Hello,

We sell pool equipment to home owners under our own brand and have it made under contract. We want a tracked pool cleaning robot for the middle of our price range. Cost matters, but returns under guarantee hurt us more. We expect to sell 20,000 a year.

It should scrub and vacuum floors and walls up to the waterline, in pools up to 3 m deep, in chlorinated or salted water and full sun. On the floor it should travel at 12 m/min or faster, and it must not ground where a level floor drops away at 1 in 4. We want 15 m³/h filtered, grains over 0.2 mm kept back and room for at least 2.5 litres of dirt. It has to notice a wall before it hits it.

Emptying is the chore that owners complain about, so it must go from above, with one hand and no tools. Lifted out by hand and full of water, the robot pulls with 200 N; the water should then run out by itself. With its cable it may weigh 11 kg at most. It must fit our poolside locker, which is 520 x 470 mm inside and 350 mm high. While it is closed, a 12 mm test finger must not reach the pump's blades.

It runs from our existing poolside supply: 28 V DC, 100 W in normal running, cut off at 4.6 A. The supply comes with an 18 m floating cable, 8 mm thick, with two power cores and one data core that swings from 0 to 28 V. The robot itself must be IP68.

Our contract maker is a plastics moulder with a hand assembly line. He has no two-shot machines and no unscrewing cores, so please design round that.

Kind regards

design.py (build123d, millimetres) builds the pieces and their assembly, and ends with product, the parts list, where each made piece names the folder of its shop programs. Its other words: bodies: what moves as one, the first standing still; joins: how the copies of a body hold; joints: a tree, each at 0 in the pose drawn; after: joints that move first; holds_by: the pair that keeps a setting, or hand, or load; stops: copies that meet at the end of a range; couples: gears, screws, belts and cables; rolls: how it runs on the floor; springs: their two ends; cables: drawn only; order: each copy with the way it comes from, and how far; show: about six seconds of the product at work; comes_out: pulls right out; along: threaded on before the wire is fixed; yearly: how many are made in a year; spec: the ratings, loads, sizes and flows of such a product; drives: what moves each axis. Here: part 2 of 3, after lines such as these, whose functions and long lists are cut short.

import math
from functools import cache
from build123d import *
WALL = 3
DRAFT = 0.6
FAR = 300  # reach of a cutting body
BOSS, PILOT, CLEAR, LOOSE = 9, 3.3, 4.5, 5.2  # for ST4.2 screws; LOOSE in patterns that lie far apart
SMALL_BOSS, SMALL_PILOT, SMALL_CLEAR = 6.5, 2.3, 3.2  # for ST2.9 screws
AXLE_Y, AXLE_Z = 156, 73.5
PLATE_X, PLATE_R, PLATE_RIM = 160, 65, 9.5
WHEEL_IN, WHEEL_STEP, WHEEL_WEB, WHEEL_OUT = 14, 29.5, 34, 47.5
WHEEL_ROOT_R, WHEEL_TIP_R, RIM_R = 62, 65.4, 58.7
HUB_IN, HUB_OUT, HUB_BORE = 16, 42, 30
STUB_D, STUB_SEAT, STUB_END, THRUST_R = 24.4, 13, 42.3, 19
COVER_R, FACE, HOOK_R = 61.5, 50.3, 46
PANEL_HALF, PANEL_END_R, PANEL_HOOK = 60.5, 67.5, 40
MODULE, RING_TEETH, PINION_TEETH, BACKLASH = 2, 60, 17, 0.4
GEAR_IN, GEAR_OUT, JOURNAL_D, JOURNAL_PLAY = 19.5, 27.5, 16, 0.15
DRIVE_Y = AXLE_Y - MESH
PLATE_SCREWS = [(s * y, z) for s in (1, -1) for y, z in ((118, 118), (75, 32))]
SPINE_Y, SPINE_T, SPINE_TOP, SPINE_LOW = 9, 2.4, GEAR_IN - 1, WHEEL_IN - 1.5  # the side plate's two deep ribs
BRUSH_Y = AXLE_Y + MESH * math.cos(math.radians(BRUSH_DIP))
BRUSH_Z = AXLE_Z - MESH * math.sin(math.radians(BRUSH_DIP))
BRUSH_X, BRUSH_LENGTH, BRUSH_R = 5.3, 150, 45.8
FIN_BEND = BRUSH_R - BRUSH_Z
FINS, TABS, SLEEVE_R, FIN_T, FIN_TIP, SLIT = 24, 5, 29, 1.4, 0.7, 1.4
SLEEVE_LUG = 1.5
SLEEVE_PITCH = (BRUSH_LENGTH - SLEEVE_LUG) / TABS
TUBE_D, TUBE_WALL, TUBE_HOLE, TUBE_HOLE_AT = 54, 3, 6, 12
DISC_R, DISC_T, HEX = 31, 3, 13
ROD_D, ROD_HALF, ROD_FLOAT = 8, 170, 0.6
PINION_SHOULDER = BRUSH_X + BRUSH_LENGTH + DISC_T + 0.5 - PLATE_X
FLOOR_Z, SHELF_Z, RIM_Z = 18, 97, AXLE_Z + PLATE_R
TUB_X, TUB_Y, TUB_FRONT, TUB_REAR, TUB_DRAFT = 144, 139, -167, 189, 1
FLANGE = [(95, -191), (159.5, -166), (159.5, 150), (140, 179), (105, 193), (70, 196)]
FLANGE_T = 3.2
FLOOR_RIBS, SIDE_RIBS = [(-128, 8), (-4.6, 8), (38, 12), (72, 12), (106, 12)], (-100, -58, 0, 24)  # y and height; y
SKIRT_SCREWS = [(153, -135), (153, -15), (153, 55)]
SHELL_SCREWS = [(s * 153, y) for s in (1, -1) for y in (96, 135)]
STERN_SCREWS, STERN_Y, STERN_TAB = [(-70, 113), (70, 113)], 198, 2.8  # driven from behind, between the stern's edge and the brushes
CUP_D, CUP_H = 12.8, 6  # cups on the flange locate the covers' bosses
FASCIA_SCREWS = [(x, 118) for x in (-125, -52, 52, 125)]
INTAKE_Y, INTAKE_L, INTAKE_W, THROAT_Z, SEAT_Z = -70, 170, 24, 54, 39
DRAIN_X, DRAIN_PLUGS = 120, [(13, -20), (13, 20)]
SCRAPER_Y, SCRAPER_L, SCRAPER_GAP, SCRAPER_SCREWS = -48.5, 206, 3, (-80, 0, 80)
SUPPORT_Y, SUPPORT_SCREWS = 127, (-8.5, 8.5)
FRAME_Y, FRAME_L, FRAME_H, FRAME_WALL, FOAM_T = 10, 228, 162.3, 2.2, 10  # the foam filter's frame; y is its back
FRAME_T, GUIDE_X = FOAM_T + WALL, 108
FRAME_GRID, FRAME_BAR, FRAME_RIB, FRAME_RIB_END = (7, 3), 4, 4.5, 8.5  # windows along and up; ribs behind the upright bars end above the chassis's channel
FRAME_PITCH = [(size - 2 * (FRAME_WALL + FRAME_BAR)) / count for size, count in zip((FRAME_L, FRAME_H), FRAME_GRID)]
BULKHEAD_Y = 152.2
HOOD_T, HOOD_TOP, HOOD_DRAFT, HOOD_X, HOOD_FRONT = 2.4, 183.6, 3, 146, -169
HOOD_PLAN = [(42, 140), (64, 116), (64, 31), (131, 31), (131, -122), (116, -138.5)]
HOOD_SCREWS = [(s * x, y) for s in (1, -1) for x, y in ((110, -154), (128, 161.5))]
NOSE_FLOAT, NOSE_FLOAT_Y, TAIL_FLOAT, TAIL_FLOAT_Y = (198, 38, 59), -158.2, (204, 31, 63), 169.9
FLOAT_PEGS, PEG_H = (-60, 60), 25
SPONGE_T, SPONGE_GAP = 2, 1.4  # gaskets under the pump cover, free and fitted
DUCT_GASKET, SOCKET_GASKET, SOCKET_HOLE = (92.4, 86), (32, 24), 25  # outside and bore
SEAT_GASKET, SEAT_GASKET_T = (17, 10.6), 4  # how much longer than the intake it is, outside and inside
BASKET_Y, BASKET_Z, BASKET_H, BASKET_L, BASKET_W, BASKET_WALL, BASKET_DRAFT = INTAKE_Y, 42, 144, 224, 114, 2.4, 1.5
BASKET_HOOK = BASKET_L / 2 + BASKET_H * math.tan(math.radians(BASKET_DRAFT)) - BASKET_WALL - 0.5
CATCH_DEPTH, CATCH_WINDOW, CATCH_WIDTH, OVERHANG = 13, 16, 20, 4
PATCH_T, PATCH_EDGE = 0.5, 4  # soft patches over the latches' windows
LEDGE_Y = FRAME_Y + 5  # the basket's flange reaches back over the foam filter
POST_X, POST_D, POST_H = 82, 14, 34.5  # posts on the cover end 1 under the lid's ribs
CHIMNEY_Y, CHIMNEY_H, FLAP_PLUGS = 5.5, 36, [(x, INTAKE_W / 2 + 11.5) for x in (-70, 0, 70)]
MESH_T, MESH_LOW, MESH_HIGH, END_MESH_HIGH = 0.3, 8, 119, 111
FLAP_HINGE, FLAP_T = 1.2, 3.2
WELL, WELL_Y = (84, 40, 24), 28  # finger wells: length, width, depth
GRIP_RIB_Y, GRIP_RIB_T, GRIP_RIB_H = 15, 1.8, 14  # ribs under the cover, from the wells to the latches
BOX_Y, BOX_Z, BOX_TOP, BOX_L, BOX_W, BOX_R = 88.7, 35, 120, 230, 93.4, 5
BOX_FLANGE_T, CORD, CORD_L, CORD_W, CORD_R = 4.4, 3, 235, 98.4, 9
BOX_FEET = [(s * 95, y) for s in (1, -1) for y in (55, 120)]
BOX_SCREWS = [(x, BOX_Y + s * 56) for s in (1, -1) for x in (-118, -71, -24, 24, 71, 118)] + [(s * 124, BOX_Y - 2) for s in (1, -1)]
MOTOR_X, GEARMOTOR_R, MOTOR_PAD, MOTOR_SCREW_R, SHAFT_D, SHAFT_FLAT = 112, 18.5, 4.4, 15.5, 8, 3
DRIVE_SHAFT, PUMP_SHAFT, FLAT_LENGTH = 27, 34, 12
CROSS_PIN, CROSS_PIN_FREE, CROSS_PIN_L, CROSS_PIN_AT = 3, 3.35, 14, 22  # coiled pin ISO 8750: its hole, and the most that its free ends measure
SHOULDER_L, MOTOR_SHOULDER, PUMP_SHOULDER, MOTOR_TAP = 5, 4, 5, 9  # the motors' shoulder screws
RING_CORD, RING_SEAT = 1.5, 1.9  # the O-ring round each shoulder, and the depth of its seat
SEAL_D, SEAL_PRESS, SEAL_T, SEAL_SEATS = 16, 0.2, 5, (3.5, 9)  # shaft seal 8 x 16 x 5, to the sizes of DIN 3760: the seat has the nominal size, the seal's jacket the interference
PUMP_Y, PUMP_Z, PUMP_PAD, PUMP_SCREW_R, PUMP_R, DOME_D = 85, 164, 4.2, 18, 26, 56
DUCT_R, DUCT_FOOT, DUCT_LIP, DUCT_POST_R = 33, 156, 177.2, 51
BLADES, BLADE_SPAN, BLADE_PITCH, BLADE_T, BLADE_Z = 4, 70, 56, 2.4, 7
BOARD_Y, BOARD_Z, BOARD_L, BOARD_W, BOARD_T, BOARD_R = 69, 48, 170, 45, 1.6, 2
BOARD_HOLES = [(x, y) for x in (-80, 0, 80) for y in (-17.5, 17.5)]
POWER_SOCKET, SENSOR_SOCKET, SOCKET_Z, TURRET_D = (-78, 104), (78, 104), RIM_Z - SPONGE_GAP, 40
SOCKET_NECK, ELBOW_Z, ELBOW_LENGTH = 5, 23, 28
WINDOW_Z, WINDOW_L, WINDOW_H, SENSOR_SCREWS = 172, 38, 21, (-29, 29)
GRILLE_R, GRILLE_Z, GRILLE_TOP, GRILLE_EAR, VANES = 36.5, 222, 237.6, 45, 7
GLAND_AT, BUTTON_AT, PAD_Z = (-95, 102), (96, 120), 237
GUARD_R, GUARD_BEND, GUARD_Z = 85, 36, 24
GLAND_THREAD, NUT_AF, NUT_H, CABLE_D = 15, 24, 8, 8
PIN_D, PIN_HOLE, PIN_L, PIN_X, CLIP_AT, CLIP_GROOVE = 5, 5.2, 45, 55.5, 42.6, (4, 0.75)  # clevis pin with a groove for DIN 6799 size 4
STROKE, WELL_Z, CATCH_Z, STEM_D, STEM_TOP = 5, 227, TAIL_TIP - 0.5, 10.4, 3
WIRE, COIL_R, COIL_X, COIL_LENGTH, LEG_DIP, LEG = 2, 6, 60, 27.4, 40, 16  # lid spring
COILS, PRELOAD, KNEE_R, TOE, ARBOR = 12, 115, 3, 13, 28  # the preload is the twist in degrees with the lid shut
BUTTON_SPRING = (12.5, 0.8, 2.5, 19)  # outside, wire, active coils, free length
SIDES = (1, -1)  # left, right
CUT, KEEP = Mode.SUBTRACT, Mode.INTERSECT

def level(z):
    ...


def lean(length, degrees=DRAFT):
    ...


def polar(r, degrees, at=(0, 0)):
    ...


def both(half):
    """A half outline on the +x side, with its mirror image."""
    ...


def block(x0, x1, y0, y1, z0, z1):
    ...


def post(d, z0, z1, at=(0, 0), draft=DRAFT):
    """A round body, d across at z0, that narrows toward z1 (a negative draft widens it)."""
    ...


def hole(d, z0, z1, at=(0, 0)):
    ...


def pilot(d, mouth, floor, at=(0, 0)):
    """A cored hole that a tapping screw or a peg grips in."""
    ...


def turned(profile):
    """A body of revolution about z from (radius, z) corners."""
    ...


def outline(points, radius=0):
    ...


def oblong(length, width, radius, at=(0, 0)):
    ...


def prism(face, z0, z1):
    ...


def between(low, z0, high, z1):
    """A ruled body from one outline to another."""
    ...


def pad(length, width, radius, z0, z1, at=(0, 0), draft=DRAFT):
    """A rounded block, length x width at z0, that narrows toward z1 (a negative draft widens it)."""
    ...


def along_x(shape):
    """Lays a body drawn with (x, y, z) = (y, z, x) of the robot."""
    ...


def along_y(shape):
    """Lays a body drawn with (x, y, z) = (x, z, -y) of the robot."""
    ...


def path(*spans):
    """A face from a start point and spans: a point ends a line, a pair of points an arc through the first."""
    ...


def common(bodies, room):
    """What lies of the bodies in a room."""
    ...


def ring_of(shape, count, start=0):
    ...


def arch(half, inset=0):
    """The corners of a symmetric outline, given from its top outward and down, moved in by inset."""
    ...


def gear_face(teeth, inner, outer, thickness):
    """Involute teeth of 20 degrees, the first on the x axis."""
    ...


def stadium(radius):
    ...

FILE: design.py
def make_wheel_cover():
    catch = WHEEL_WEB
    hook = outline([(HOOK_R - 2.2, WHEEL_OUT), (HOOK_R, WHEEL_OUT), (HOOK_R, catch + 0.15), (HOOK_R + 0.7, catch - 0.7), (HOOK_R + 0.7, catch - 1.1), (HOOK_R - 0.8, catch - 3.7), (HOOK_R - 1.9, catch - 3.7)])
    with BuildPart() as cover:
        with BuildSketch(Plane.XZ):
            Polygon((0, WHEEL_OUT), (COVER_R, WHEEL_OUT), (COVER_R - lean(1, 2), WHEEL_OUT + 1), (COVER_R - 5.5, FACE), (0, FACE), align=None)
        revolve(axis=Axis.Z)
        with PolarLocations(0, 2):  # snap hooks, whose sloping catches let go when it is prised
            add(along_y(prism(hook, -5, 5)) & pad(FAR, 8.2, 0, WHEEL_OUT, catch - 4))
    return cover.part


def make_wheel_bush():
    """Two notches key it to its stub.."""
    bore, outside, shoulder = STUB_D / 2 + 0.15, HUB_BORE / 2, HUB_IN - 0.3
    with BuildPart() as bush:
        with BuildSketch(Plane.XZ):
            Polygon((bore + 0.5, STUB_SEAT), (THRUST_R, STUB_SEAT), (THRUST_R, shoulder), (outside + 0.25, shoulder), (outside, STUB_END - 0.5), (outside - 0.5, STUB_END),
                    (bore - lean(STUB_END - STUB_SEAT), STUB_END), (bore, STUB_SEAT + 0.5), align=None)
        revolve(axis=Axis.Z)
        with BuildSketch(level(STUB_SEAT)):
            with PolarLocations(THRUST_R, 2, 90):
                Rectangle(5.2, 3.4)
        extrude(amount=WALL, mode=CUT)
    return bush.part


def make_retaining_disc():
    """A flat keys it to its stub.."""
    with BuildPart() as disc:
        with BuildSketch(level(STUB_END)):
            Circle(THRUST_R)
        extrude(amount=2.4)
        with BuildSketch(level(STUB_END)):
            Circle(4.8)
            with Locations((0, 5)):
                Rectangle(10, 2, mode=CUT)
        extrude(amount=-1.5)
        with Locations((0, 0, STUB_END + 2.4)):
            CounterBoreHole(CLEAR / 2, 4.3, 1)
    return disc.part


def pinion_places():
    """Bearings in the side plate, the same at both ends so that one plate serves both sides."""
    return [(s * y, z - AXLE_Z) for s in SIDES for y, z in ((BRUSH_Y, BRUSH_Z), (DRIVE_Y, AXLE_Z))]


def plate_spine():
    """Two ribs from stub to stub hold the wheels square against the track's pull. They dip under each bush, wheel rim and panel end.."""
    ramp, bush, rim, panel = SPINE_TOP - SPINE_LOW, THRUST_R + 1.5, WHEEL_ROOT_R - 1, PANEL_END_R + 4
    dips = [turned([(0, SPINE_LOW), (bush, SPINE_LOW), (bush + ramp, SPINE_TOP), (0, SPINE_TOP)]),
            turned([(rim, SPINE_LOW), (panel, SPINE_LOW), (panel + ramp, SPINE_TOP), (rim - ramp, SPINE_TOP)])]
    return [pad(2 * AXLE_Y, SPINE_T, 0, WALL, SPINE_TOP, (0, s * SPINE_Y)) - [Pos(end * AXLE_Y, 0) * dip for end in SIDES for dip in dips] for s in SIDES]


def make_side_plate():
    with BuildPart() as plate:
        add(between(stadium(PLATE_R), 0, stadium(PLATE_R - 0.1), PLATE_RIM))
        add(between(stadium(PLATE_R - 2.7), WALL, stadium(PLATE_R - 2.6), PLATE_RIM), mode=CUT)
        add(plate_spine())
        fillet([edge for edge in plate.edges().filter_by(Axis.X).filter_by_position(Axis.Z, WALL - 0.1, WALL + 0.1) if abs(edge.center().Y) < SPINE_Y + SPINE_T], 0.8)
        for at in ((AXLE_Y, 0), (-AXLE_Y, 0)):  # wheel stubs
            add([post(40, WALL, STUB_SEAT, at), post(STUB_D, STUB_SEAT, STUB_END, at)])
            add([block(at[0] - 1.5, at[0] + 1.5, s * 16.6, s * 19, STUB_SEAT, HUB_IN - 0.6) for s in SIDES])
            add([post(34, 0, STUB_SEAT - WALL, at), post(STUB_D - 6, STUB_SEAT - WALL, STUB_END - 4, at) - post(BOSS, STUB_END - 15, STUB_END, at, -DRAFT)], mode=CUT)
            add([pilot(PILOT, STUB_END, STUB_END - 13, at), hole(9.8, STUB_END - 1.7, STUB_END, at) - block(-FAR, FAR, 4.1, 6, 0, FAR)], mode=CUT)
        for at in pinion_places():
            top, r = GEAR_IN - 0.3, JOURNAL_D / 2 + JOURNAL_PLAY
            add(post(JOURNAL_D + 6.4, WALL, top, at))
            add(Pos(*at) * turned([(0, 0), (r - 0.2, 0), (r, top - 0.5), (r + 0.5, top), (0, top)]), mode=CUT)
        add([pad(172, 2.2, 0, WALL, PLATE_RIM, (0, y)) for y in (-22, 22)] + [pad(2.2, 2 * PANEL_HALF - 10, 0, WALL, PLATE_RIM - 0.5, (x, 0)) for x in (-60, -20, 20, 60)])
        seats = [(y, z - AXLE_Z) for y, z in PLATE_SCREWS]  # one boss sets the plate, a second in a slot keeps it level
        add([hole(BOSS + 0.3, 0, 0.8, seats[0]), prism(oblong(BOSS + 1.4, BOSS + 0.3, BOSS / 2, seats[2]), 0, 0.8), *(hole(BOSS + 1.2, 0, 0.8, at) for at in seats[1::2])], mode=CUT)
        add([hole(LOOSE, 0, WALL, at) for at in seats], mode=CUT)
        add([block(s * PANEL_HOOK - 7.3, s * PANEL_HOOK + 7.3, t * (PANEL_HALF - 3.4), t * (PANEL_HALF + 0.1), 0, WALL) for s in SIDES for t in (1, -1)], mode=CUT)
    return plate.part


@cache
def panel_body(inset):
    def plan(k, bevel):
        half, r = PANEL_HALF - k - bevel, PANEL_END_R + k + bevel * 0.6
        x = AXLE_Y - math.sqrt(r * r - (half - 2) ** 2) - 2
        return path((-x + 2, -half), (x - 2, -half), (x, 2 - half), ((AXLE_Y - r - 0.01, 0), (x, half - 2)), (x - 2, half), (2 - x, half), (-x, half - 2), ((r - AXLE_Y + 0.01, 0), (-x, 2 - half)))
    sections = [(plan(inset, 0), WALL - 4 * bool(inset)), (plan(inset + 0.5, 0), FACE - 3.5 - inset * 0.7), (plan(inset * 0.4 + 0.5, 7), FACE - inset)]
    return Solid.make_loft([Pos(0, 0, z) * face.outer_wire() for face, z in sections], ruled=True)


def panel_slits():
    return [pad(3.6, FAR, 0, WALL, 20, (s * PANEL_HOOK + t * 8.8, 0), 3) for s in SIDES for t in SIDES]


def panel_notch():
    """Both end walls bridge the side plate's deep ribs.."""
    return pad(FAR, 2 * SPINE_Y + SPINE_T + 3.6, 0, WALL, SPINE_LOW + 0.7, draft=3)


def make_side_panel():
    hook = outline([(PANEL_HALF - 2.4, WALL + 0.5), (PANEL_HALF - 0.01, WALL + 0.5), (PANEL_HALF + 0.04, -0.1), (PANEL_HALF + 0.6, -0.1), (PANEL_HALF + 0.8, -0.55), (PANEL_HALF + 0.8, -1.75), (PANEL_HALF - 0.9, -5), (PANEL_HALF - 2.2, -5)])
    with BuildPart() as panel:
        add(panel_body(0))
        add(panel_body(2.5), mode=CUT)
        for s in SIDES:  # snap hooks, freed by slits
            add(ring_of(along_x(prism(hook, s * PANEL_HOOK - 7, s * PANEL_HOOK + 7)), 2))
        add([*panel_slits(), panel_notch()], mode=CUT)
    return panel.part


def pinion_head():
    """It runs between the side plate's bearing and the closed ends of the ring gear's teeth, which keep the pinion in."""
    with BuildPart() as head:
        add(prism(gear_face(PINION_TEETH, MODULE * (PINION_TEETH / 2 - 1.25), MODULE * (PINION_TEETH / 2 + 1), math.pi * MODULE / 2 - BACKLASH / 2), GEAR_IN, GEAR_OUT - 0.8))
        add(post(23, GEAR_IN + WALL, GEAR_OUT, draft=-1), mode=CUT)
    return head.part


def hexagon(across, z0, z1, draft=DRAFT):
    face = lambda af: outline([polar(af / math.sqrt(3), 60 * k) for k in range(6)])
    return between(face(across), z0, face(across - 2 * lean(abs(z1 - z0), draft)), z1)


def make_brush_pinion():
    """Its blind bore carries one end of the axle, and shuts it in.."""
    shoulder, floor = PINION_SHOULDER, ROD_HALF + ROD_FLOAT - PLATE_X
    with BuildPart() as pinion:
        add([pinion_head(), post(JOURNAL_D, GEAR_IN, shoulder), hexagon(HEX, shoulder, shoulder - 11)])
        add([post(ROD_D + 0.2, floor, shoulder - 12, draft=-DRAFT), post(9, floor + WALL, GEAR_OUT, draft=-DRAFT)], mode=CUT)
    return pinion.part


def shaft_socket(mouth, floor):
    """Takes a motor's 8 mm shaft with its flat."""
    flat = lambda k: Face(Wire.make_circle(SHAFT_D / 2 + k)) - oblong(4, 12, 0, (SHAFT_FLAT + k + 2, 0))
    return between(flat(0.02 + lean(floor - mouth)), mouth, flat(0.02), floor)


def make_drive_pinion():
    """The side plate carries it. Its fork floats on the motor's shaft, and takes only torque from the cross pin.."""
    face = MOTOR_X - PLATE_X
    mouth, floor = face + SEAL_SEATS[1] + SEAL_T + 1.5, face + DRIVE_SHAFT + 1
    with BuildPart() as pinion:
        add([pinion_head(), post(JOURNAL_D, GEAR_IN, mouth)])
        add([post(SHAFT_D + 0.5, floor, mouth, draft=-DRAFT), post(SHAFT_D + 2, mouth, mouth + 1, draft=45), post(9, floor + WALL, GEAR_OUT, draft=-DRAFT),
             pad(CROSS_PIN_FREE + 0.05, 2 * JOURNAL_D, 0, face + CROSS_PIN_AT + CROSS_PIN / 2 + 0.8, mouth, draft=-DRAFT)], mode=CUT)
    return pinion.part


# ---------------------------------------------------------------- brushes

def make_brush_sleeve():
    """One ring of tabs. Five interlock on each tube in place of a wrapped mat, so that the slits need no undercut."""
    bore = TUBE_D / 2 - 0.6  # it is stretched over the tube
    sector = lambda half: [polar(bore - 1, -half), polar(SLEEVE_R + 1, -half), polar(SLEEVE_R + 1, half), polar(bore - 1, half)]
    with BuildPart() as sleeve:
        with BuildSketch():
            Circle(SLEEVE_R)
            Circle(bore, mode=CUT)
        extrude(amount=SLEEVE_PITCH)
        with BuildSketch(level(SLIT / 2)):
            with PolarLocations(0, FINS):
                Polygon((SLEEVE_R - 0.3, -FIN_T / 2), (BRUSH_R, -FIN_TIP / 2), (BRUSH_R, FIN_TIP / 2), (SLEEVE_R - 0.3, FIN_T / 2), align=None)
        extrude(amount=SLEEVE_PITCH - SLIT)
        with BuildSketch(level(SLEEVE_PITCH)):  # lugs go into the next ring's notches
            with PolarLocations(0, 6, 540 / FINS):
                Polygon(*sector(4.8), align=None)
            Circle(SLEEVE_R, mode=KEEP)
            Circle(bore, mode=CUT)
        extrude(amount=SLEEVE_LUG)
        with BuildSketch():
            with PolarLocations(0, 6, 540 / FINS):
                Polygon(*sector(5), align=None)
        extrude(amount=SLEEVE_LUG + 0.2, mode=CUT)
    return sleeve.part


def make_brush_tube():
    with BuildPart() as tube:
        with BuildSketch():
            Circle(TUBE_D / 2)
            Circle(TUBE_D / 2 - TUBE_WALL, mode=CUT)
        extrude(amount=BRUSH_LENGTH)
        with BuildSketch(Plane.XZ):  # the discs snap into these
            with Locations((0, TUBE_HOLE_AT), (0, BRUSH_LENGTH - TUBE_HOLE_AT)):
                Circle(TUBE_HOLE / 2)
        extrude(amount=TUBE_D, both=True, mode=CUT)
    return tube.part


def make_brush_disc():
    """z = 0 lies on the tube's end. Two barbs hold it in the tube; they and the dogs in the sleeve's notches carry the torque."""
    plug, catch = TUBE_D / 2 - TUBE_WALL - 0.3, 2 - TUBE_HOLE_AT
    barb = outline([(plug - 0.5, catch), (plug + 0.9, catch), (plug + 0.9, catch - 0.9), (plug - 0.5, catch - 4.4)])
    with BuildPart() as disc:
        with BuildSketch(Plane.XZ):  # rim, then the plug and the hub
            Polygon((0, 0), (DISC_R, 0), (DISC_R, 1.4), (DISC_R - 1.4, DISC_T), (9, DISC_T), (9, DISC_T + 0.5), (0, DISC_T + 0.5), align=None)
            Polygon((plug - 2.3, 0), (plug - 2.1, -15), (plug - 0.7, -15), (plug - 0.15, -14), (plug, 0), align=None)
            Polygon((0, 0), (0, -16), (6.8, -16), (6.9, -11), (9.85, -11), (10, 0), align=None)
        revolve(axis=Axis.Z)
        with BuildSketch():
            with PolarLocations(0, 2, -540 / FINS), PolarLocations(0, 2, 0, 120):
                Polygon(polar(TUBE_D / 2 + 0.3, -4.8), polar(SLEEVE_R, -4.8), polar(SLEEVE_R, 4.8), polar(TUBE_D / 2 + 0.3, 4.8), align=None)
        extrude(amount=-SLEEVE_LUG)
        with PolarLocations(0, 2):  # a barb on a tongue between two slits
            add(along_x(prism(barb, -2, 2)))
            add([pad(2, 8, 0, -16, -0.5, (s * 4.5, plug - 1.5), 1) for s in SIDES], mode=CUT)
        with BuildSketch():  # the tube floods and drains through these
            with PolarLocations(15.5, 6):
                Circle(3)
        extrude(amount=DISC_T, mode=CUT)
        add([hexagon(HEX + 0.1, DISC_T + 0.5, -8), post(ROD_D + 0.2, -8, -16, draft=-DRAFT)], mode=CUT)
    return disc.part


def make_brush_axle():
    with BuildPart() as axle:
        Cylinder(ROD_D / 2, 2 * ROD_HALF)
        chamfer(axle.edges().filter_by(GeomType.CIRCLE), 0.5)
    return axle.part


def make_centre_support():
    """Drawn with x along the robot and z across it.."""
    at, foot = (BRUSH_Y, BRUSH_Z), FLOOR_Z - WALL
    with BuildPart() as support:
        add(prism(outline([(SUPPORT_Y - 8, FLOOR_Z), (SUPPORT_Y - 8, 10), (TUB_Y + 8, 10), polar(8.9, -50, at), polar(8.9, 130, at), (TUB_Y + 3, 30), (TUB_Y + 2, FLOOR_Z)]), -1.5, 1.5))
        add(hole(18, -1.5, 1.5, at))
        for s in SIDES:
            add(pad(16, WALL, 0, 0, s * 14, (SUPPORT_Y, FLOOR_Z - WALL / 2), 0.55))
        add(hole(ROD_D - 0.06, -2, 2, at), mode=CUT)
        add([along_y(hole(CLEAR, -FLOOR_Z - 1, 1 - foot, (SUPPORT_Y, z))) for z in SUPPORT_SCREWS], mode=CUT)
    return support.part


# ---------------------------------------------------------------- chassis

def tub_side(z):
    return TUB_X + lean(z - FLOOR_Z, TUB_DRAFT)


@cache
def tub_body(inset):
    top, grow = RIM_Z + bool(inset), lean(inset, TUB_DRAFT) - inset

    def upper(z):
        k = lean(z - SHELF_Z, TUB_DRAFT) - inset
        return path(*tub_plan(tub_side(z) - inset, TUB_FRONT - k, TUB_REAR + k, 10 + k, 46 + k))
    with BuildPart() as body:
        add(pad(2 * (TUB_X + grow), 2 * (TUB_Y + grow), 10 - inset, FLOOR_Z + inset, SHELF_Z + inset, draft=-TUB_DRAFT))
        add(between(upper(SHELF_Z + inset), SHELF_Z + inset, upper(top), top))
    return body.part


def tub_plan(x, front, rear, nose_r, tail_r):
    spans = []
    for s, y, r, a in ((1, front + nose_r, nose_r, -90), (1, rear - tail_r, tail_r, 0), (-1, rear - tail_r, tail_r, 90), (-1, front + nose_r, nose_r, 180)):
        at = (s * (x - r), y)
        spans += [polar(r, a, at), (polar(r, a + 45, at), polar(r, a + 90, at))]
    return spans


def flange_underside(x):
    return RIM_Z - FLANGE_T + lean(abs(x) - TUB_X) * (abs(x) > TUB_X)


def tub_rear(z):
    return TUB_REAR + lean(z - SHELF_Z, TUB_DRAFT)


def chimney(more, z0, z1, intake_y, draft=DRAFT):
    """The plan of the basket's chimney, more longer than the intake, with room behind for the flap's plugs."""
    return pad(*seat_plan(more), z0, z1, (0, intake_y + CHIMNEY_Y), draft)


def throat():
    """The intake's collar, with a lead-in for the basket."""
    knee, less = THROAT_Z - 4, 2 * lean(THROAT_Z - 4 - FLOOR_Z - WALL, 1)
    return [pad(INTAKE_L + 5.6, INTAKE_W + 5.6, 8.8, FLOOR_Z + WALL, knee, (0, INTAKE_Y), 1), pad(INTAKE_L + 5.6 - less, INTAKE_W + 5.6 - less, 8.8 - less / 2, knee, THROAT_Z, (0, INTAKE_Y), 22)]


def frame_guides():
    """The foam filter's frame stands in a channel, between two end stops."""
    floor, front = FLOOR_Z + WALL, FLOOR_RIBS[1][0]
    return [pad(2 * GUIDE_X + 4, 2.4, 0, floor, floor + 8, (0, FRAME_Y + 1.5)),
            *(pad(14, 2.8, 0, floor, 45, (s * (GUIDE_X + 5), front - 0.1)) for s in SIDES),
            *(pad(2.4, FRAME_Y - front + 1.5, 0, floor, 44, (s * (FRAME_L / 2 + 1.7), (FRAME_Y + front + 1.5) / 2)) for s in SIDES)]


def boss_cup(at, slot=(0, 0)):
    """Locates a cover's boss. One round cup sets each cover; the others keep it in line, and are open along x or y."""
    room = pad(*(BOSS + 0.3 + CUP_D * k for k in slot), 0, RIM_Z, RIM_Z + CUP_H, at, -2) if any(slot) else post(BOSS + 0.3, RIM_Z, RIM_Z + CUP_H, at, -2)
    return post(CUP_D, RIM_Z, RIM_Z + CUP_H, at) - room

def make_chassis():
    floor, shelf = FLOOR_Z + WALL, SHELF_Z + WALL
    flange = both([(TUB_X, RIM_Z - FLANGE_T), (PLATE_X, flange_underside(PLATE_X)), (PLATE_X, RIM_Z)])
    from_below = [(x, SCRAPER_Y) for x in SCRAPER_SCREWS] + [(x, s * SUPPORT_Y) for x in SUPPORT_SCREWS for s in SIDES]
    cups = [boss_cup(SHELL_SCREWS[0]), boss_cup(SHELL_SCREWS[2], (1, 0)), *(boss_cup((x, y), (0, y != SKIRT_SCREWS[1][1])) for x, y in both(SKIRT_SCREWS))]
    pegs = [(x, TAIL_FLOAT_Y) for x in FLOAT_PEGS]
    with BuildPart() as tub:
        add(tub_body(0))
        add([prism(outline(both(FLANGE)), SHELF_Z, RIM_Z) & along_y(prism(outline(flange), -FAR, FAR)),
             *(along_x(post(BOSS, s * (PLATE_X + 0.8), s * (tub_side(z) - 1), (y, z), -DRAFT)) for s in SIDES for y, z in PLATE_SCREWS),
             *(along_y(post(BOSS, -STERN_Y, 1 - tub_rear(z), (x, z), -DRAFT)) for x, z in STERN_SCREWS),
             *(along_x(pad(2.4, RIM_Z - FLOOR_Z - 4, 0, s * (TUB_X - 1), s * (PLATE_X - 0.5), (y, (RIM_Z + FLOOR_Z) / 2 + 1))) for s in SIDES for y in SIDE_RIBS)])
        add(tub_body(WALL), mode=CUT)
        add(common([pad(FAR, 2.8, 0, shelf, RIM_Z, (0, BULKHEAD_Y)),  # the bulkhead, and the ribs that the flow presses the foam's frame on
                    *(pad(44, 4, 0, floor, RIM_Z, (s * (GUIDE_X + 22), FRAME_Y + 2.1), 0.55) for s in SIDES)], tub_body(WALL / 2)))
        add([*throat(), *frame_guides(),
             chimney(SEAT_GASKET[0], SEAT_Z, floor, INTAKE_Y, -DRAFT) - chimney(SEAT_GASKET[1], SEAT_Z, floor, INTAKE_Y),  # carries the gasket that the basket's chimney shuts on
             *cups,
             *(post(BOSS, RIM_Z, shelf, at, -DRAFT) for at in HOOD_SCREWS),
             *(post(BOSS, shelf, shelf + PEG_H, at) for at in pegs),
             *(post(BOSS, floor + 11, floor, at, -DRAFT) for at in from_below),
             *(hole(BOSS + 5.4, floor, floor + 2.5, at) - hole(BOSS + 1.4, floor, floor + 3, at) for at in BOX_FEET),
             *(pad(2 * TUB_X - 40, 2.4, 0, floor, floor + height, (0, y)) for y, height in FLOOR_RIBS),
             *(pad(2.2, FLOOR_RIBS[-1][0] - FLOOR_RIBS[2][0], 0, floor, floor + 11, (x, (FLOOR_RIBS[-1][0] + FLOOR_RIBS[2][0]) / 2)) for x in (-120, -62, -24, 24, 62, 120))])
        add([pad(INTAKE_L + 0.1, INTAKE_W + 0.1, 6, FLOOR_Z, THROAT_Z, (0, INTAKE_Y), 1),
             *(prism(oblong(18, 14, 2, (s * DRAIN_X, INTAKE_Y + y)), FLOOR_Z, floor) for s in SIDES for y in (-17, 0, 17)),
             *(hole(4, FLOOR_Z, floor, (s * (DRAIN_X + x), INTAKE_Y + y)) for s in SIDES for x, y in DRAIN_PLUGS),
             *(pilot(4, shelf + PEG_H, shelf, at) for at in pegs), *(hole(8, SHELF_Z, shelf, (s * 112, TAIL_FLOAT_Y)) for s in SIDES),  # the float's bay drains here
             *(pilot(PILOT, RIM_Z, RIM_Z - 12, at) for at in HOOD_SCREWS), *(post(5.4, SHELF_Z, RIM_Z - 14.5, at) for at in HOOD_SCREWS),
             *(pilot(PILOT, FLOOR_Z, floor + 9, at) for at in from_below), *(along_y(pilot(PILOT, -STERN_Y, -TUB_REAR + 4, at)) for at in STERN_SCREWS),
             *(hole(LOOSE, FLOOR_Z, floor, at) for at in BOX_FEET), *(hole(LOOSE, RIM_Z - 5, RIM_Z, at) for at in SHELL_SCREWS + both(SKIRT_SCREWS)),
             *(along_x(pilot(PILOT, s * (PLATE_X + 1), s * (tub_side(z) + 0.5), (y, z))) for s in SIDES for y, z in PLATE_SCREWS),
             *(along_x(hole(JOURNAL_D, s * 138, s * 150, (DRIVE_Y, AXLE_Z))) for s in SIDES),
             *(along_y(hole(CLEAR, 160, 170, at)) for at in FASCIA_SCREWS)], mode=CUT)
    return tub.part


def make_scraper():
    """z = 0 lies under the chassis floor."""
    with BuildPart() as scraper:
        with BuildSketch():
            RectangleRounded(SCRAPER_L, 16, 2)
            with Locations([(x, 0) for x in SCRAPER_SCREWS]):
                Circle(CLEAR / 2, mode=CUT)
        extrude(amount=-WALL)
        with BuildSketch(level(-WALL)):
            with Locations((0, 6.6)):
                Rectangle(SCRAPER_L - 4, 2.4)
        extrude(amount=WALL + SCRAPER_GAP - FLOOR_Z, taper=2.5)
    return scraper.part


def plug(wall):
    """A rubber barb that is pulled through a 4 mm hole."""
    return turned([(0, 0), (1.95, 0), (1.95, wall), (2.6, wall), (1.2, wall + 3), (0, wall + 3)])


def make_drain_flap():
    """Suction shuts it; it lets the water out when the robot is lifted."""
    with BuildPart() as flap:
        with BuildSketch():
            with Locations((2.5, 0)):
                RectangleRounded(31, 58, 4)
        extrude(amount=-1.5)
        with Locations(DRAIN_PLUGS):
            add(plug(WALL))
    return flap.part


def make_intake_flap():
    """The flow lifts it; it keeps the dirt in the basket. Its thick leaf spans the slot, and bends on a thin hinge. z = 0 lies on the chimney."""
    with BuildPart() as flap:
        with BuildSketch():
            with Locations((0, CHIMNEY_Y)):
                RectangleRounded(INTAKE_L + 12, INTAKE_W + 22, 5)
        extrude(amount=FLAP_HINGE)
        with BuildSketch(level(FLAP_HINGE)):
            with Locations((0, -1)):
                RectangleRounded(INTAKE_L + 10, INTAKE_W + 7, 4)
        extrude(amount=FLAP_T - FLAP_HINGE, taper=5)
        with Locations(FLAP_PLUGS):
            add(Rot(180, 0, 0) * plug(BASKET_WALL))
    return flap.part


def make_foam_frame():
    """A tray with a grid for its back, which lifts out behind the basket. Its ribs bear the pump's suction on a clogged foam. z = 0 is its back."""
    inside, end = (FRAME_L - 2 * FRAME_WALL, FRAME_H - 2 * FRAME_WALL), FRAME_H / 2 - FRAME_RIB_END
    rib = along_x(prism(outline(both([(end, 0), (end - FRAME_RIB, -FRAME_RIB)])), -FRAME_BAR, FRAME_BAR)) & pad(FRAME_BAR, FAR, 0, 0, -FRAME_RIB, draft=1)
    with BuildPart() as frame:
        with BuildSketch(level(FRAME_T)):
            RectangleRounded(FRAME_L, FRAME_H, 2.5)
        extrude(amount=-FRAME_T, taper=DRAFT)
        with BuildSketch(level(FRAME_T)):
            RectangleRounded(*inside, 1)
        extrude(amount=-FOAM_T, taper=DRAFT, mode=CUT)
        with BuildSketch(level(WALL)):
            with GridLocations(*FRAME_PITCH, *FRAME_GRID):
                RectangleRounded(*(pitch - FRAME_BAR for pitch in FRAME_PITCH), 3)
        extrude(amount=-WALL, taper=3, mode=CUT)
        with GridLocations(FRAME_PITCH[0], 0, FRAME_GRID[0] - 1, 1):
            add(rib)
    return frame.part


def make_foam_filter():
    """Cut a little larger than its frame, which holds it."""
    with BuildPart() as foam:
        with BuildSketch():
            RectangleRounded(FRAME_L - 2 * FRAME_WALL + 1.4, FRAME_H - 2 * FRAME_WALL + 1.4, 2)
        extrude(amount=FOAM_T)
    return foam.part


def sponge_ring(outside, bore):
    with BuildPart() as gasket:
        with BuildSketch():
            Circle(outside / 2)
            Circle(bore / 2, mode=CUT)
        extrude(amount=SPONGE_T)
    return gasket.part


def make_duct_gasket():
    return sponge_ring(*DUCT_GASKET)


def make_socket_gasket():
    return sponge_ring(*SOCKET_GASKET)


def seat_plan(more):
    return INTAKE_L + more, INTAKE_W + 2 * CHIMNEY_Y + more, 1.5 + more / 2


def make_seat_gasket():
    """Soft enough for the basket's weight to squeeze, and finer than its mesh."""
    with BuildPart() as gasket:
        with BuildSketch():
            RectangleRounded(*seat_plan(SEAT_GASKET[0]))
            RectangleRounded(*seat_plan(SEAT_GASKET[1]), mode=CUT)
        extrude(amount=SEAT_GASKET_T)
    return gasket.part


def foam_block(length, width, height):
    with BuildPart() as foam:
        with BuildSketch():
            RectangleRounded(length, width, 6)
        extrude(amount=height, taper=1)
        with BuildSketch():
            with Locations([(x, 0) for x in FLOAT_PEGS]):
                Circle(BOSS / 2 - 0.4)
        extrude(amount=PEG_H + 2, taper=DRAFT, mode=CUT)
    return foam.part


def make_nose_float():
    return foam_block(*NOSE_FLOAT)


def make_tail_float():
    return foam_block(*TAIL_FLOAT)


def hood_body(inset):
    """The raised part of the pump cover: over the basket, the foam and the pump."""
    plan = lambda z: outline(arch([*HOOD_PLAN, (1, HOOD_PLAN[-1][1])], inset + lean(z - RIM_Z - HOOD_T, HOOD_DRAFT))[1:-1], 5)
    return between(plan(RIM_Z), RIM_Z, plan(HOOD_TOP - inset), HOOD_TOP - inset)


def make_pump_cover():
    """Shuts the tub, so that the pump draws through the intake and not through the covers' seams."""
    plate, rear, grow = RIM_Z + HOOD_T, BULKHEAD_Y + 1.8, lean(BASKET_H, BASKET_DRAFT) + 0.7
    pegs = [(x, NOSE_FLOAT_Y) for x in FLOAT_PEGS]
    with BuildPart() as cover:
        with BuildSketch(level(RIM_Z)):
            with Locations((0, (HOOD_FRONT + rear) / 2)):
                RectangleRounded(2 * HOOD_X, rear - HOOD_FRONT, 5)
            with Locations([(x, y - 5) for x, y in HOOD_SCREWS if y > 0]):
                RectangleRounded(16, 24, 7)
            with Locations(HOOD_SCREWS):
                Circle(LOOSE / 2, mode=CUT)
            with Locations(POWER_SOCKET, SENSOR_SOCKET):
                Circle(SOCKET_HOLE / 2, mode=CUT)
        extrude(amount=HOOD_T)
        add([hood_body(0), *(post(BOSS, plate, plate + PEG_H, at) for at in pegs)])
        add([hood_body(HOOD_T), *(pilot(4, plate + PEG_H, plate, at) for at in pegs)], mode=CUT)
        add(common([pad(30, 2.6, 0, HOOD_TOP - 1, RIM_Z, (s * (GUIDE_X + 15), FRAME_Y + 2.1)) for s in SIDES], hood_body(HOOD_T / 2)))  # these carry on the chassis's ribs behind the foam
        with BuildSketch(level(HOOD_TOP)):  # one opening for basket and foam, which the basket's flange shuts
            with Locations((0, BASKET_Y)):
                RectangleRounded(BASKET_L + 2 * grow, BASKET_W + 2 * grow, 12 + grow)
            with Locations((0, FRAME_Y - FRAME_T / 2)):
                RectangleRounded(FRAME_L + 1, FRAME_T + 1, 0.5)
            with Locations((0, FRAME_Y)), GridLocations(FRAME_PITCH[0], 0, FRAME_GRID[0] - 1, 1):  # notches pass the frame's ribs
                RectangleRounded(FRAME_BAR + 2, 2 * FRAME_RIB + 1.4, 1.5)
            with Locations((0, FRAME_Y - FRAME_T - 5)):
                Rectangle(BASKET_L - 30, 20)
            with Locations((0, PUMP_Y)):
                Circle(DUCT_R + 9.6)
        extrude(amount=-HOOD_T, mode=CUT)
    return cover.part


# ---------------------------------------------------------------- filter basket; z = 0 is its underside

def basket_body(inset):
    grow = lean(inset, BASKET_DRAFT) - inset
    return pad(BASKET_L + 2 * grow, BASKET_W + 2 * grow, 12 - inset, inset, BASKET_H + bool(inset), draft=-BASKET_DRAFT)


def basket_windows(count, pitch, high, start, end):
    middle = (MESH_LOW + high) / 2
    rows = [(MESH_LOW + 4, middle - 2.5), (middle + 2.5, high - 4)]
    return [pad(pitch - 6, z1 - z0, 3, start, end, ((k - (count - 1) / 2) * pitch, (z0 + z1) / 2), -1) for k in range(count) for z0, z1 in rows]


def make_basket():
    """It hangs by its flange on the pump cover, and suction draws that tight. Turned round, the flange lands on the nose float."""
    grow = lean(BASKET_H, BASKET_DRAFT) + OVERHANG
    front, rear, edge = -BASKET_W / 2 - grow, LEDGE_Y - BASKET_Y, PATCH_EDGE + 0.2
    with BuildPart() as basket:
        add(basket_body(0))
        with BuildSketch(level(BASKET_H)):
            with Locations((0, (front + rear) / 2)):
                RectangleRounded(BASKET_L + 2 * grow, rear - front, 8)
        extrude(amount=HOOD_TOP - BASKET_Z - BASKET_H)
        add(basket_body(BASKET_WALL), mode=CUT)
        add(chimney(15, BASKET_WALL, CHIMNEY_H, 0, 1))
        add(chimney(10.2, 0, CHIMNEY_H - BASKET_WALL, 0, 1), mode=CUT)
        add(pad(INTAKE_L + 12.4, 2.6, 0, CHIMNEY_H - 1, 0.5, (0, INTAKE_W / 2 + 4.4)))
        add(prism(oblong(INTAKE_L, INTAKE_W, 6), CHIMNEY_H - 4, CHIMNEY_H), mode=CUT)
        add([hole(4, CHIMNEY_H - 3, CHIMNEY_H, at) for at in FLAP_PLUGS], mode=CUT)
        for s in SIDES:
            add([along_y(w) for w in basket_windows(4, 48, MESH_HIGH, s * (BASKET_W / 2 - 4), s * (BASKET_W / 2 + 5))], mode=CUT)
            add([along_x(w) for w in basket_windows(2, 41, END_MESH_HIGH, s * (BASKET_L / 2 - 4), s * (BASKET_L / 2 + 5))], mode=CUT)
            add(block(s * BASKET_L / 2, s * FAR, -CATCH_WIDTH / 2, CATCH_WIDTH / 2, BASKET_H - CATCH_DEPTH - CATCH_WINDOW, BASKET_H - CATCH_DEPTH), mode=CUT)
            add(block(s * BASKET_L / 2, s * FAR, -CATCH_WIDTH / 2 - edge, CATCH_WIDTH / 2 + edge, BASKET_H - CATCH_DEPTH - CATCH_WINDOW - edge, BASKET_H - CATCH_DEPTH + edge) - basket_body(PATCH_T), mode=CUT)  # a recess for the patch
    return basket.part


def make_basket_cover():
    """z = 0 lies on the basket's rim. Two finger wells leave a grip between them; the shut lid keeps the basket down by two posts."""
    grow, wall, inner, catch = lean(BASKET_H, BASKET_DRAFT), BASKET_WALL, BASKET_HOOK, -CATCH_DEPTH - 0.05
    width, rows = BASKET_W + 2 * grow, [(0, s * WELL_Y) for s in SIDES]
    tip = catch - CATCH_WINDOW - 1.4
    arm = outline([(inner - 2.2, 0), (inner, 0), (inner - 0.6, tip), (inner - 1.9, tip)])
    barb = outline([(inner - 0.8, catch), (inner + 1.4, catch), (inner + 1.4, catch - 0.8), (inner + 1.2, catch - 10), (inner - 0.8, tip + 2)])
    with BuildPart() as cover:
        with BuildSketch():
            RectangleRounded(BASKET_L + 2 * (grow + OVERHANG), width + 2 * OVERHANG, 12 + grow + OVERHANG)
        extrude(amount=wall)
        with GridLocations(2 * POST_X, 0, 2, 1):  # the posts are hollow, and vent the air
            add(post(POST_D, wall, POST_H, draft=1.5))
            add([post(POST_D - 4, 0, POST_H - wall, draft=1.5), hole(2.5, 0, POST_H)], mode=CUT)
        with BuildSketch():  # these locate it in the basket
            with GridLocations(0, width - 2 * wall - 2.4, 1, 2):
                Rectangle(160, 2)
        extrude(amount=-3)
        with GridLocations(0, 2 * GRIP_RIB_Y, 1, 2):  # these keep it flat, and its latches in, when the full basket hangs from the grip
            add(pad(2 * (inner - 1), GRIP_RIB_T, 0, 0, -GRIP_RIB_H))
        with Locations(rows):
            add(pad(*WELL[:2], 10, 0, -WELL[2], draft=2))
            add(pad(WELL[0] - 2 * wall, WELL[1] - 2 * wall, 10 - wall, wall, wall - WELL[2], draft=2), mode=CUT)
        with PolarLocations(0, 2):  # each latch hooks into a window of the basket, where a fingertip presses its pad through the patch
            add([along_y(prism(arm, -CATCH_WIDTH, CATCH_WIDTH)) & pad(FAR, CATCH_WIDTH + 3, 0, 0, tip), along_y(prism(barb, -CATCH_WIDTH, CATCH_WIDTH)) & pad(FAR, CATCH_WIDTH - 3, 0, 0, tip)])
    return cover.part


def mesh(length, width):
    with BuildPart() as panel:
        with BuildSketch():
            RectangleRounded(length, width, 3)
        extrude(amount=MESH_T)
    return panel.part


def make_long_mesh():
    return mesh(196, MESH_HIGH - MESH_LOW)


def make_end_mesh():
    return mesh(86, END_MESH_HIGH - MESH_LOW)


def make_latch_patch():
    """Shuts a latch's window to grains, and gives way to a fingertip."""
    with BuildPart() as patch:
        with BuildSketch():
            RectangleRounded(CATCH_WIDTH + 2 * PATCH_EDGE, CATCH_WINDOW + 2 * PATCH_EDGE, 2)
        extrude(amount=PATCH_T)
    return patch.part


# ---------------------------------------------------------------- motor unit

def box_body(inset):
    grow = lean(inset, 1) - inset
    return pad(BOX_L + 2 * grow, BOX_W + 2 * grow, BOX_R - inset, BOX_Z + inset, BOX_TOP + bool(inset), (0, BOX_Y), -1)


def box_flange(z0, z1):
    return pad(260, 123, 10, z0, z1, (0, BOX_Y), 1)


def motor_screws(r, at=(0, 0)):
    return [polar(r, a, at) for a in (30, 150, 270)]


def seal_bore():
    """From the motor's face outward: its pilot, then two shaft seals."""
    end, r = SEAL_SEATS[1] + SEAL_T, SEAL_D / 2
    return turned([(0, -1), (6.05, -1), (6.1, SEAL_SEATS[0]), (r, SEAL_SEATS[0]), (r, end), (r + 0.45, end + 0.5), (0, end + 0.5)])


def seal_boss(start):
    return post(SEAL_D + 5.6, start, SEAL_SEATS[1] + SEAL_T + 0.5)


def screw_seat(shoulder, top, at):
    """A shoulder screw's hole, with the seat of the O-ring that seals round it whatever the screw's torque."""
    return [hole(shoulder + 0.3, -1, top, at), hole(shoulder + 1.6 * RING_CORD, top - RING_SEAT, top + 1, at)]


def motor_place(side):
    return Plane((side * MOTOR_X, DRIVE_Y, AXLE_Z), x_dir=(0, side, 0), z_dir=(side, 0, 0)).location


def motor_wall(side):
    face = [(side * (MOTOR_X + lean(z - AXLE_Z + GEARMOTOR_R, 0.55)), z) for z in (BOX_Z + 2, AXLE_Z + GEARMOTOR_R)]
    return along_y(prism(outline([*face, *((side * (MOTOR_X + 2), z) for _, z in reversed(face))]), -DRIVE_Y - 20, 19 - DRIVE_Y))


def make_motor_box():
    floor, groove = BOX_Z + WALL, BOX_TOP - 2.3
    with BuildPart() as box:
        add([box_body(0), box_flange(BOX_TOP, BOX_TOP - BOX_FLANGE_T)])
        add([post(BOSS, BOX_TOP - 14, BOX_TOP - 1, at, -DRAFT) for at in BOX_SCREWS] + [post(BOSS, FLOOR_Z + WALL, BOX_Z, at, -DRAFT) for at in BOX_FEET])
        add([motor_place(s) * body for s in SIDES for body in (hole(42, 2, MOTOR_PAD), seal_boss(MOTOR_PAD))])
        add(box_body(WALL), mode=CUT)
        for s in SIDES:  # each motor stands square on three low pads of a wall that has draft
            add(motor_wall(s))
            add([motor_place(s) * post(7.5, 0, 1, at, -60) for at in motor_screws(MOTOR_SCREW_R)])
        for x, y in BOARD_HOLES:
            add(post(SMALL_BOSS, BOARD_Z, floor, (x, BOARD_Y + y), -DRAFT))
            add(pilot(SMALL_PILOT, BOARD_Z, floor, (x, BOARD_Y + y)), mode=CUT)
        add(prism(oblong(CORD_L + 4, CORD_W + 4, CORD_R + 2, (0, BOX_Y)) - oblong(CORD_L - 4, CORD_W - 4, CORD_R - 2, (0, BOX_Y)), groove, BOX_TOP), mode=CUT)
        add([pilot(PILOT, BOX_TOP, BOX_TOP - 12, at) for at in BOX_SCREWS] + [pilot(PILOT, FLOOR_Z + WALL, BOX_Z, at) for at in BOX_FEET], mode=CUT)
        add([motor_place(s) * cutter for s in SIDES for cutter in (seal_bore(), *(body for at in motor_screws(MOTOR_SCREW_R) for body in screw_seat(MOTOR_SHOULDER, MOTOR_PAD, at)))], mode=CUT)
    return box.part


def duct_posts():
    return [polar(DUCT_POST_R, 45 + 90 * k) for k in range(4)]


def make_box_cover():
    top = BOX_TOP + WALL
    with BuildPart() as cover:
        add(box_flange(BOX_TOP, top))
        with BuildSketch(level(BOX_TOP)):  # these locate it in the box
            with Locations((0, BOX_Y)), GridLocations(130, BOX_W - 5.6, 2, 2):
                Rectangle(70, 2)
        extrude(amount=-3)
        add(pad(226, 98, 2, top, top + 8, (0, BOX_Y)) - pad(222, 94, 0.5, top, top + 8, (0, BOX_Y), -DRAFT))  # a rib round the edge
        with Locations((0, PUMP_Y)):  # the dome over the pump motor
            add([post(DOME_D + 2 * WALL, top, PUMP_Z + PUMP_PAD, draft=1), Pos(0, 0, PUMP_Z) * seal_boss(PUMP_PAD)])
            add([post(DOME_D, BOX_TOP, PUMP_Z, draft=1), post(DOME_D + 2, BOX_TOP, BOX_TOP + 1.5, draft=45), Pos(0, 0, PUMP_Z) * seal_bore(),
                 *(Pos(0, 0, PUMP_Z) * body for at in motor_screws(PUMP_SCREW_R) for body in screw_seat(PUMP_SHOULDER, PUMP_PAD, at))], mode=CUT)
            with Locations(duct_posts()):
                add(post(BOSS, DUCT_FOOT, top, draft=-DRAFT))
                add([pilot(PILOT, DUCT_FOOT, DUCT_FOOT - 12), post(5.4, BOX_TOP, DUCT_FOOT - 14.5)], mode=CUT)
        with Locations(POWER_SOCKET, SENSOR_SOCKET):  # turrets lift the two M16 x 1.5 sockets through the pump cover
            add(post(TURRET_D, top, SOCKET_Z, draft=1))
            add([post(TURRET_D - 2 * WALL, BOX_TOP, SOCKET_Z - WALL, draft=1), hole(16.3, BOX_TOP, SOCKET_Z)], mode=CUT)
        with BuildSketch(level(BOX_TOP)):
            with Locations(BOX_SCREWS):
                Circle(CLEAR / 2)
        extrude(amount=WALL, mode=CUT)
    return cover.part


def make_pump_duct():
    throat, top, rim = DUCT_LIP + 14, GRILLE_Z - 0.6, DUCT_LIP + 2.6
    with BuildPart() as duct:
        with BuildSketch(Plane.XZ):
            with BuildLine():
                ThreePointArc((DUCT_R + 9, DUCT_LIP), (DUCT_R + 2.6, DUCT_LIP + 5.6), (DUCT_R + 0.3, throat))
                Polyline((DUCT_R + 0.3, throat), (DUCT_R, top), (DUCT_R + 2.5, top), (DUCT_R + 2.9, throat))
                ThreePointArc((DUCT_R + 2.9, throat), (DUCT_R + 4.7, DUCT_LIP + 7.2), (DUCT_R + 10, rim))
                Polyline((DUCT_R + 10, rim), (DUCT_R + 14, rim), (DUCT_R + 14, DUCT_LIP), (DUCT_R + 9, DUCT_LIP))
            make_face()
        revolve(axis=Axis.Z)
        with PolarLocations(DUCT_POST_R, 4, 45):  # four hollow legs
            add([block(DUCT_R + 8.5 - DUCT_POST_R, 0, -7, 7, DUCT_LIP, rim), post(14.6, rim, DUCT_FOOT - 1.5)])
            add([post(BOSS, DUCT_FOOT + WALL, rim + 0.4, draft=-DRAFT), hole(CLEAR, DUCT_FOOT, DUCT_LIP), hole(BOSS + 0.3, DUCT_FOOT - 2, DUCT_FOOT)], mode=CUT)
    return duct.part


def blade_body(angles, r0, r1, heights):
    """A helical body through upright sections; heights gives the bottom and top at each angle."""
    wires = [Wire.make_polygon([(*polar(r, -a), z) for r, z in ((r0, heights(a)[0]), (r1, heights(a)[0]), (r1, heights(a)[1]), (r0, heights(a)[1]))]) for a in angles]
    return Solid.make_loft(wires)


def blade_height(angle):
    return BLADE_Z + BLADE_PITCH * angle / 360


def make_impeller():
    """Turns anticlockwise, seen from above, so that its drag tightens its screw. z = 0 is the hub's underside."""
    angles = [BLADE_SPAN * k / 6 for k in range(7)]
    blade = blade_body(angles, 6.5, DUCT_R - 1, lambda a: (blade_height(a), blade_height(a) + BLADE_T))
    root = blade_body(angles, 6.6, 9, lambda a: (BLADE_Z - 1, blade_height(a) + 1)) & post(15.1, 0, 22, draft=-1)  # under a blade the hub's draft runs the other way
    with BuildPart() as impeller:
        add(turned([(0, 0), (7.5, 0), (7.5 + lean(BLADE_Z, 1), BLADE_Z), (7.35, 20.5), (6.4, 22), (0, 22)]))
        add(ring_of(blade, BLADES))
        add(ring_of(root, BLADES))
        add([shaft_socket(0, FLAT_LENGTH - 0.5), hole(CLEAR, 0, 22), post(9, FLAT_LENGTH - 0.5 + WALL, 22, draft=-1)], mode=CUT)
    return impeller.part


def make_main_board():
    with BuildPart() as board:
        with BuildSketch():
            RectangleRounded(BOARD_L, BOARD_W, BOARD_R)
            with Locations(BOARD_HOLES):
                Circle(SMALL_CLEAR / 2, mode=CUT)
        extrude(amount=BOARD_T)
    return board.part


def make_lid_spring():
    tip, root = polar(LEG, 270 + LEG_DIP, polar(COIL_R, 180 + LEG_DIP)), polar(COIL_R, 180 + LEG_DIP)
    end, bend = COIL_LENGTH - WIRE / 2, KNEE_R
    way = Vector(*polar(1, 270 + LEG_DIP))
    knee = Vector(*tip, end)
    leg = Wire([Edge.make_line((*root, end), knee - way * bend), Edge.make_tangent_arc(knee - way * bend, way, knee + Vector(0, 0, bend)), Edge.make_line(knee + Vector(0, 0, bend), knee + Vector(0, 0, TOE))])
    with BuildPart() as spring:
        add(hole(2 * COIL_R + WIRE + 0.1, -0.05, COIL_LENGTH + 0.05) - hole(2 * COIL_R - WIRE - 0.1, -1, FAR))
        add(Solid.make_cylinder(WIRE / 2, LEG + 6, Plane((0, COIL_R, WIRE / 2), z_dir=(1, 0, 0))))
        add(Solid.sweep(Face(Wire.make_circle(WIRE / 2, Plane((*root, end), z_dir=way))), leg))
    return spring.part


def make_button_spring():
    with BuildPart() as spring:
        with BuildSketch():
            Circle(BUTTON_SPRING[0] / 2)
            Circle(BUTTON_SPRING[0] / 2 - BUTTON_SPRING[1], mode=CUT)
        extrude(amount=PAD_Z + 1 - WELL_Z)
    return spring.part


# ---------------------------------------------------------------- bought parts; z = 0 is the face that bears

def motor_case(profile, thread, screw_r):
    with BuildPart() as case:
        with BuildSketch(Plane.XZ):
            Polygon((0, 3), (6, 3), (6, 0), *profile, (0, profile[-1][1]), align=None)
        revolve(axis=Axis.Z)
        with Locations((0, 0, 3)):
            Hole(SHAFT_D / 2 + 0.03, 15)
        with Locations(motor_screws(screw_r)):
            Hole(thread / 2, MOTOR_TAP)
    return case.part


def motor_shaft(length, *cutters):
    with BuildPart() as shaft:
        add(turned([(0, -11.9), (SHAFT_D / 2, -11.9), (SHAFT_D / 2, length - 0.5), (SHAFT_D / 2 - 0.5, length), (0, length)]))
        add(cutters, mode=CUT)
    return shaft.part


def make_drive_motor():
    return motor_case([(GEARMOTOR_R, 0), (GEARMOTOR_R, -27), (17.3, -27), (17.3, -72), (15, -72), (15, -80)], 3, MOTOR_SCREW_R)


def make_drive_shaft():
    return motor_shaft(DRIVE_SHAFT, along_y(hole(CROSS_PIN, -SHAFT_D, SHAFT_D, (0, CROSS_PIN_AT))))


def make_pump_motor():
    return motor_case([(PUMP_R, 0), (PUMP_R, -62), (22, -62), (22, -68)], 4, PUMP_SCREW_R)


def make_pump_shaft():
    return motor_shaft(PUMP_SHAFT, block(SHAFT_FLAT, 6, -6, 6, PUMP_SHAFT - FLAT_LENGTH, PUMP_SHAFT), hole(4, PUMP_SHAFT - 9, PUMP_SHAFT))


def make_shaft_seal():
    lip, r = SHAFT_D / 2, (SEAL_D + SEAL_PRESS) / 2
    with BuildPart() as seal:
        with BuildSketch(Plane.XZ):
            Polygon((lip + 0.6, 0), (r, 0), (r, SEAL_T), (r - 1.2, SEAL_T), (r - 1.2, 1.2), (lip + 1.4, 1.2), (lip + 1.4, SEAL_T - 0.6), (lip + 0.4, SEAL_T - 0.6), (lip - 0.1, SEAL_T - 1.5), align=None)
        revolve(axis=Axis.Z)
    return seal.part


def make_box_seal():
    with BuildPart() as seal:
        line = oblong(CORD_L, CORD_W, CORD_R).outer_wire()
        add(Solid.sweep(Face(Wire.make_circle(CORD / 2, Plane(line @ 0, z_dir=line % 0))), line))
    return seal.part


def make_infrared_sensor():
    with BuildPart() as sensor:
        with BuildSketch():
            RectangleRounded(44, 26, 3)
        extrude(amount=-15)
        with BuildSketch(level(-6)):
            RectangleRounded(66, 9, 4)
            with Locations([(x, 0) for x in SENSOR_SCREWS]):
                Circle(SMALL_CLEAR / 2, mode=CUT)
        extrude(amount=-2.5)
    return sensor.part


def guard_place(angle):
    """Along the bend guard's curved axis, which leans toward the nose."""
    return Pos(0, -GUARD_R, GUARD_Z) * Rot(angle, 0, 0) * Pos(0, GUARD_R, 0)


def make_cable_gland():
    turns, steps = 7, 8
    rise = lambda k: GUARD_BEND * 0.86 * k / turns / steps
    spiral = [(guard_place(rise(k)) * Pos(*polar(8.2 - 2 * k / turns / steps, 360 * k / steps))).position for k in range(turns * steps + 1)]
    line = Edge.make_spline(spiral)
    with BuildPart() as gland:
        add([hole(16, -GLAND_THREAD, 0), hexagon(21, 0, 5, 0), hole(18, 5, 6.5), hexagon(21.5, 6.5, 17, 0), turned([(0, 17), (10.9, 17), (10.9, GUARD_Z - 2), (10.6, GUARD_Z + 0.6), (0, GUARD_Z + 0.6)])])
        add(guard_place(GUARD_BEND * 0.85) * hole(16.8, -0.5, 7.5))
        add(Solid.sweep(Face(Wire.make_circle(1.9, Plane(line @ 0, z_dir=line % 0))), Wire([line])))
        add([hole(9, -GLAND_THREAD, GUARD_Z + 1), guard_place(GUARD_BEND * 0.85) * hole(8.4, -1, 8)], mode=CUT)
    return gland.part


def make_socket(coupling):
    """A sealed panel socket: M16 x 1.5 behind its flange, the coupling's thread in front."""
    with BuildPart() as socket:
        with BuildSketch():
            RegularPolygon(10, 6, major_radius=False)
        extrude(amount=SOCKET_NECK)
        add([hole(16, -12, 0), hole(coupling, SOCKET_NECK, SOCKET_NECK + 9)])
    return socket.part


def angled_plug(coupling, nut, elbow):
    with BuildPart() as plug:
        with BuildSketch(Plane.XZ):
            Polygon((coupling / 2, 0), (nut / 2, 0), (nut / 2, 12), (elbow + 1.5, 12), (elbow + 1.5, ELBOW_Z + elbow + 1), (0, ELBOW_Z + elbow + 1), (0, 9), (coupling / 2, 9), align=None)
        revolve(axis=Axis.Z)
        with BuildSketch(Plane.XZ):
            with Locations((0, ELBOW_Z)):
                Circle(elbow)
        extrude(amount=ELBOW_LENGTH, taper=3)
    return plug.part


def make_power_plug():
    return angled_plug(16, 21, 7.5)


def make_sensor_plug():
    return angled_plug(12, 15, 5)


def make_motor_potting():
    """Poured round the pump motor once it is screwed in, it takes the heat to the dome and the water. z = 0 is the motor's face."""
    depth = PUMP_Z - BOX_TOP
    with BuildPart() as potting:
        with BuildSketch(Plane.XZ):
            Polygon((PUMP_R, 0), (PUMP_R, 2 - depth), (DOME_D / 2 - lean(2, 1), 2 - depth), (DOME_D / 2 - lean(depth, 1), 0), align=None)
        revolve(axis=Axis.Z)
    return potting.part


def make_nut(thread, across, height):
    with BuildPart() as nut:
        with BuildSketch():
            RegularPolygon(across / 2, 6, major_radius=False)
            Circle(thread / 2, mode=CUT)
        extrude(amount=height)
    return nut.part


def make_screw(d, length, head_d, head_h, point):
    """A pan head with a cross recess."""
    tip = 0.1 * d if point > 1 else d / 2 - point
    with BuildPart() as screw:
        with BuildSketch(Plane.XZ):
            Polygon((0, -length), (tip, -length), (d / 2, point - length), (d / 2, 0), (head_d / 2, 0), (head_d / 2, head_h / 2), (head_d * 0.32, head_h), (0, head_h), align=None)
        revolve(axis=Axis.Z)
        with BuildSketch(level(head_h)):
            Rectangle(head_d * 0.52, d * 0.22)
            Rectangle(d * 0.22, head_d * 0.52)
        extrude(amount=-0.55 * head_h, mode=CUT)
    return screw.part


def make_shoulder_screw(d, thread, shoulder, head_d, head_h, key):
    end = -SHOULDER_L - thread
    with BuildPart() as screw:
        with BuildSketch(Plane.XZ):
            Polygon((0, end), (d / 2 - 0.4, end), (d / 2, end + 0.4), (d / 2, -SHOULDER_L), (shoulder / 2, -SHOULDER_L), (shoulder / 2, 0), (head_d / 2, 0), (head_d / 2, head_h), (0, head_h), align=None)
        revolve(axis=Axis.Z)
        with BuildSketch(level(head_h)):
            RegularPolygon(key / 2, 6, major_radius=False)
        extrude(amount=-0.65 * head_h, mode=CUT)
    return screw.part


def make_o_ring(bore):
    with BuildPart() as ring:
        Torus((bore + RING_CORD) / 2, RING_CORD / 2)
    return ring.part


def make_cross_pin():
    with BuildPart() as pin:
        with BuildSketch():
            Circle(CROSS_PIN / 2 + 0.03)
            Circle(CROSS_PIN / 2 - 0.55, mode=CUT)
        extrude(amount=CROSS_PIN_L)
        chamfer(pin.edges().filter_by(GeomType.CIRCLE).group_by(SortBy.RADIUS)[-1], 0.3)
    return pin.part


def make_washer(bore, d, thickness):
    with BuildPart() as washer:
        with BuildSketch():
            Circle(d / 2)
            Circle(bore / 2, mode=CUT)
        extrude(amount=thickness)
    return washer.part


def make_clip():
    with BuildPart() as clip:
        with BuildSketch():
            Circle(4.5)
            Circle(CLIP_GROOVE[0] / 2, mode=CUT)
            Polygon((0, -1.7), (1, -1.7), (5, -2), (5, 2), (1, 1.7), (0, 1.7), align=None, mode=CUT)
        extrude(amount=0.7)
    return clip.part

def make_hinge_pin():
    r, groove, end = PIN_D / 2, CLIP_GROOVE[0] / 2, CLIP_AT + CLIP_GROOVE[1]
    with BuildPart() as pin:
        with BuildSketch(Plane.XZ):
            Polygon((0, -1.5), (4, -1.5), (4, 0), (r, 0), (r, CLIP_AT), (groove, CLIP_AT), (groove, end), (r, end), (r, PIN_L - 0.5), (r - 0.5, PIN_L), (0, PIN_L), align=None)
        revolve(axis=Axis.Z)
    return pin.part


# ---------------------------------------------------------------- places

CORNERS = [(side, end) for side in SIDES for end in (1, -1)]  # left rear, left front, right rear, right front
UP, DOWN, FORE, AFT = [0, 0, 1], [0, 0, -1], [0, -1, 0], [0, 1, 0]


def spot(x, y, z):
    """A point of the robot, above the floor."""
    return [x, y, z + FIN_BEND]


def upright(x=0, y=0, z=0):
    return Location(spot(x, y, z))


def aim(at, way):
    """A place whose z points along way."""
    return Plane(spot(*at), x_dir=(0, 1, 0) if way[0] else (1, 0, 0), z_dir=way).location


def station(side, y=0, z=AXLE_Z, out=0):
    """A place on the side plate's inner face, with z pointing outward."""
    return Plane(spot(side * (PLATE_X + out), y, z), x_dir=(0, side, 0), z_dir=(side, 0, 0)).location
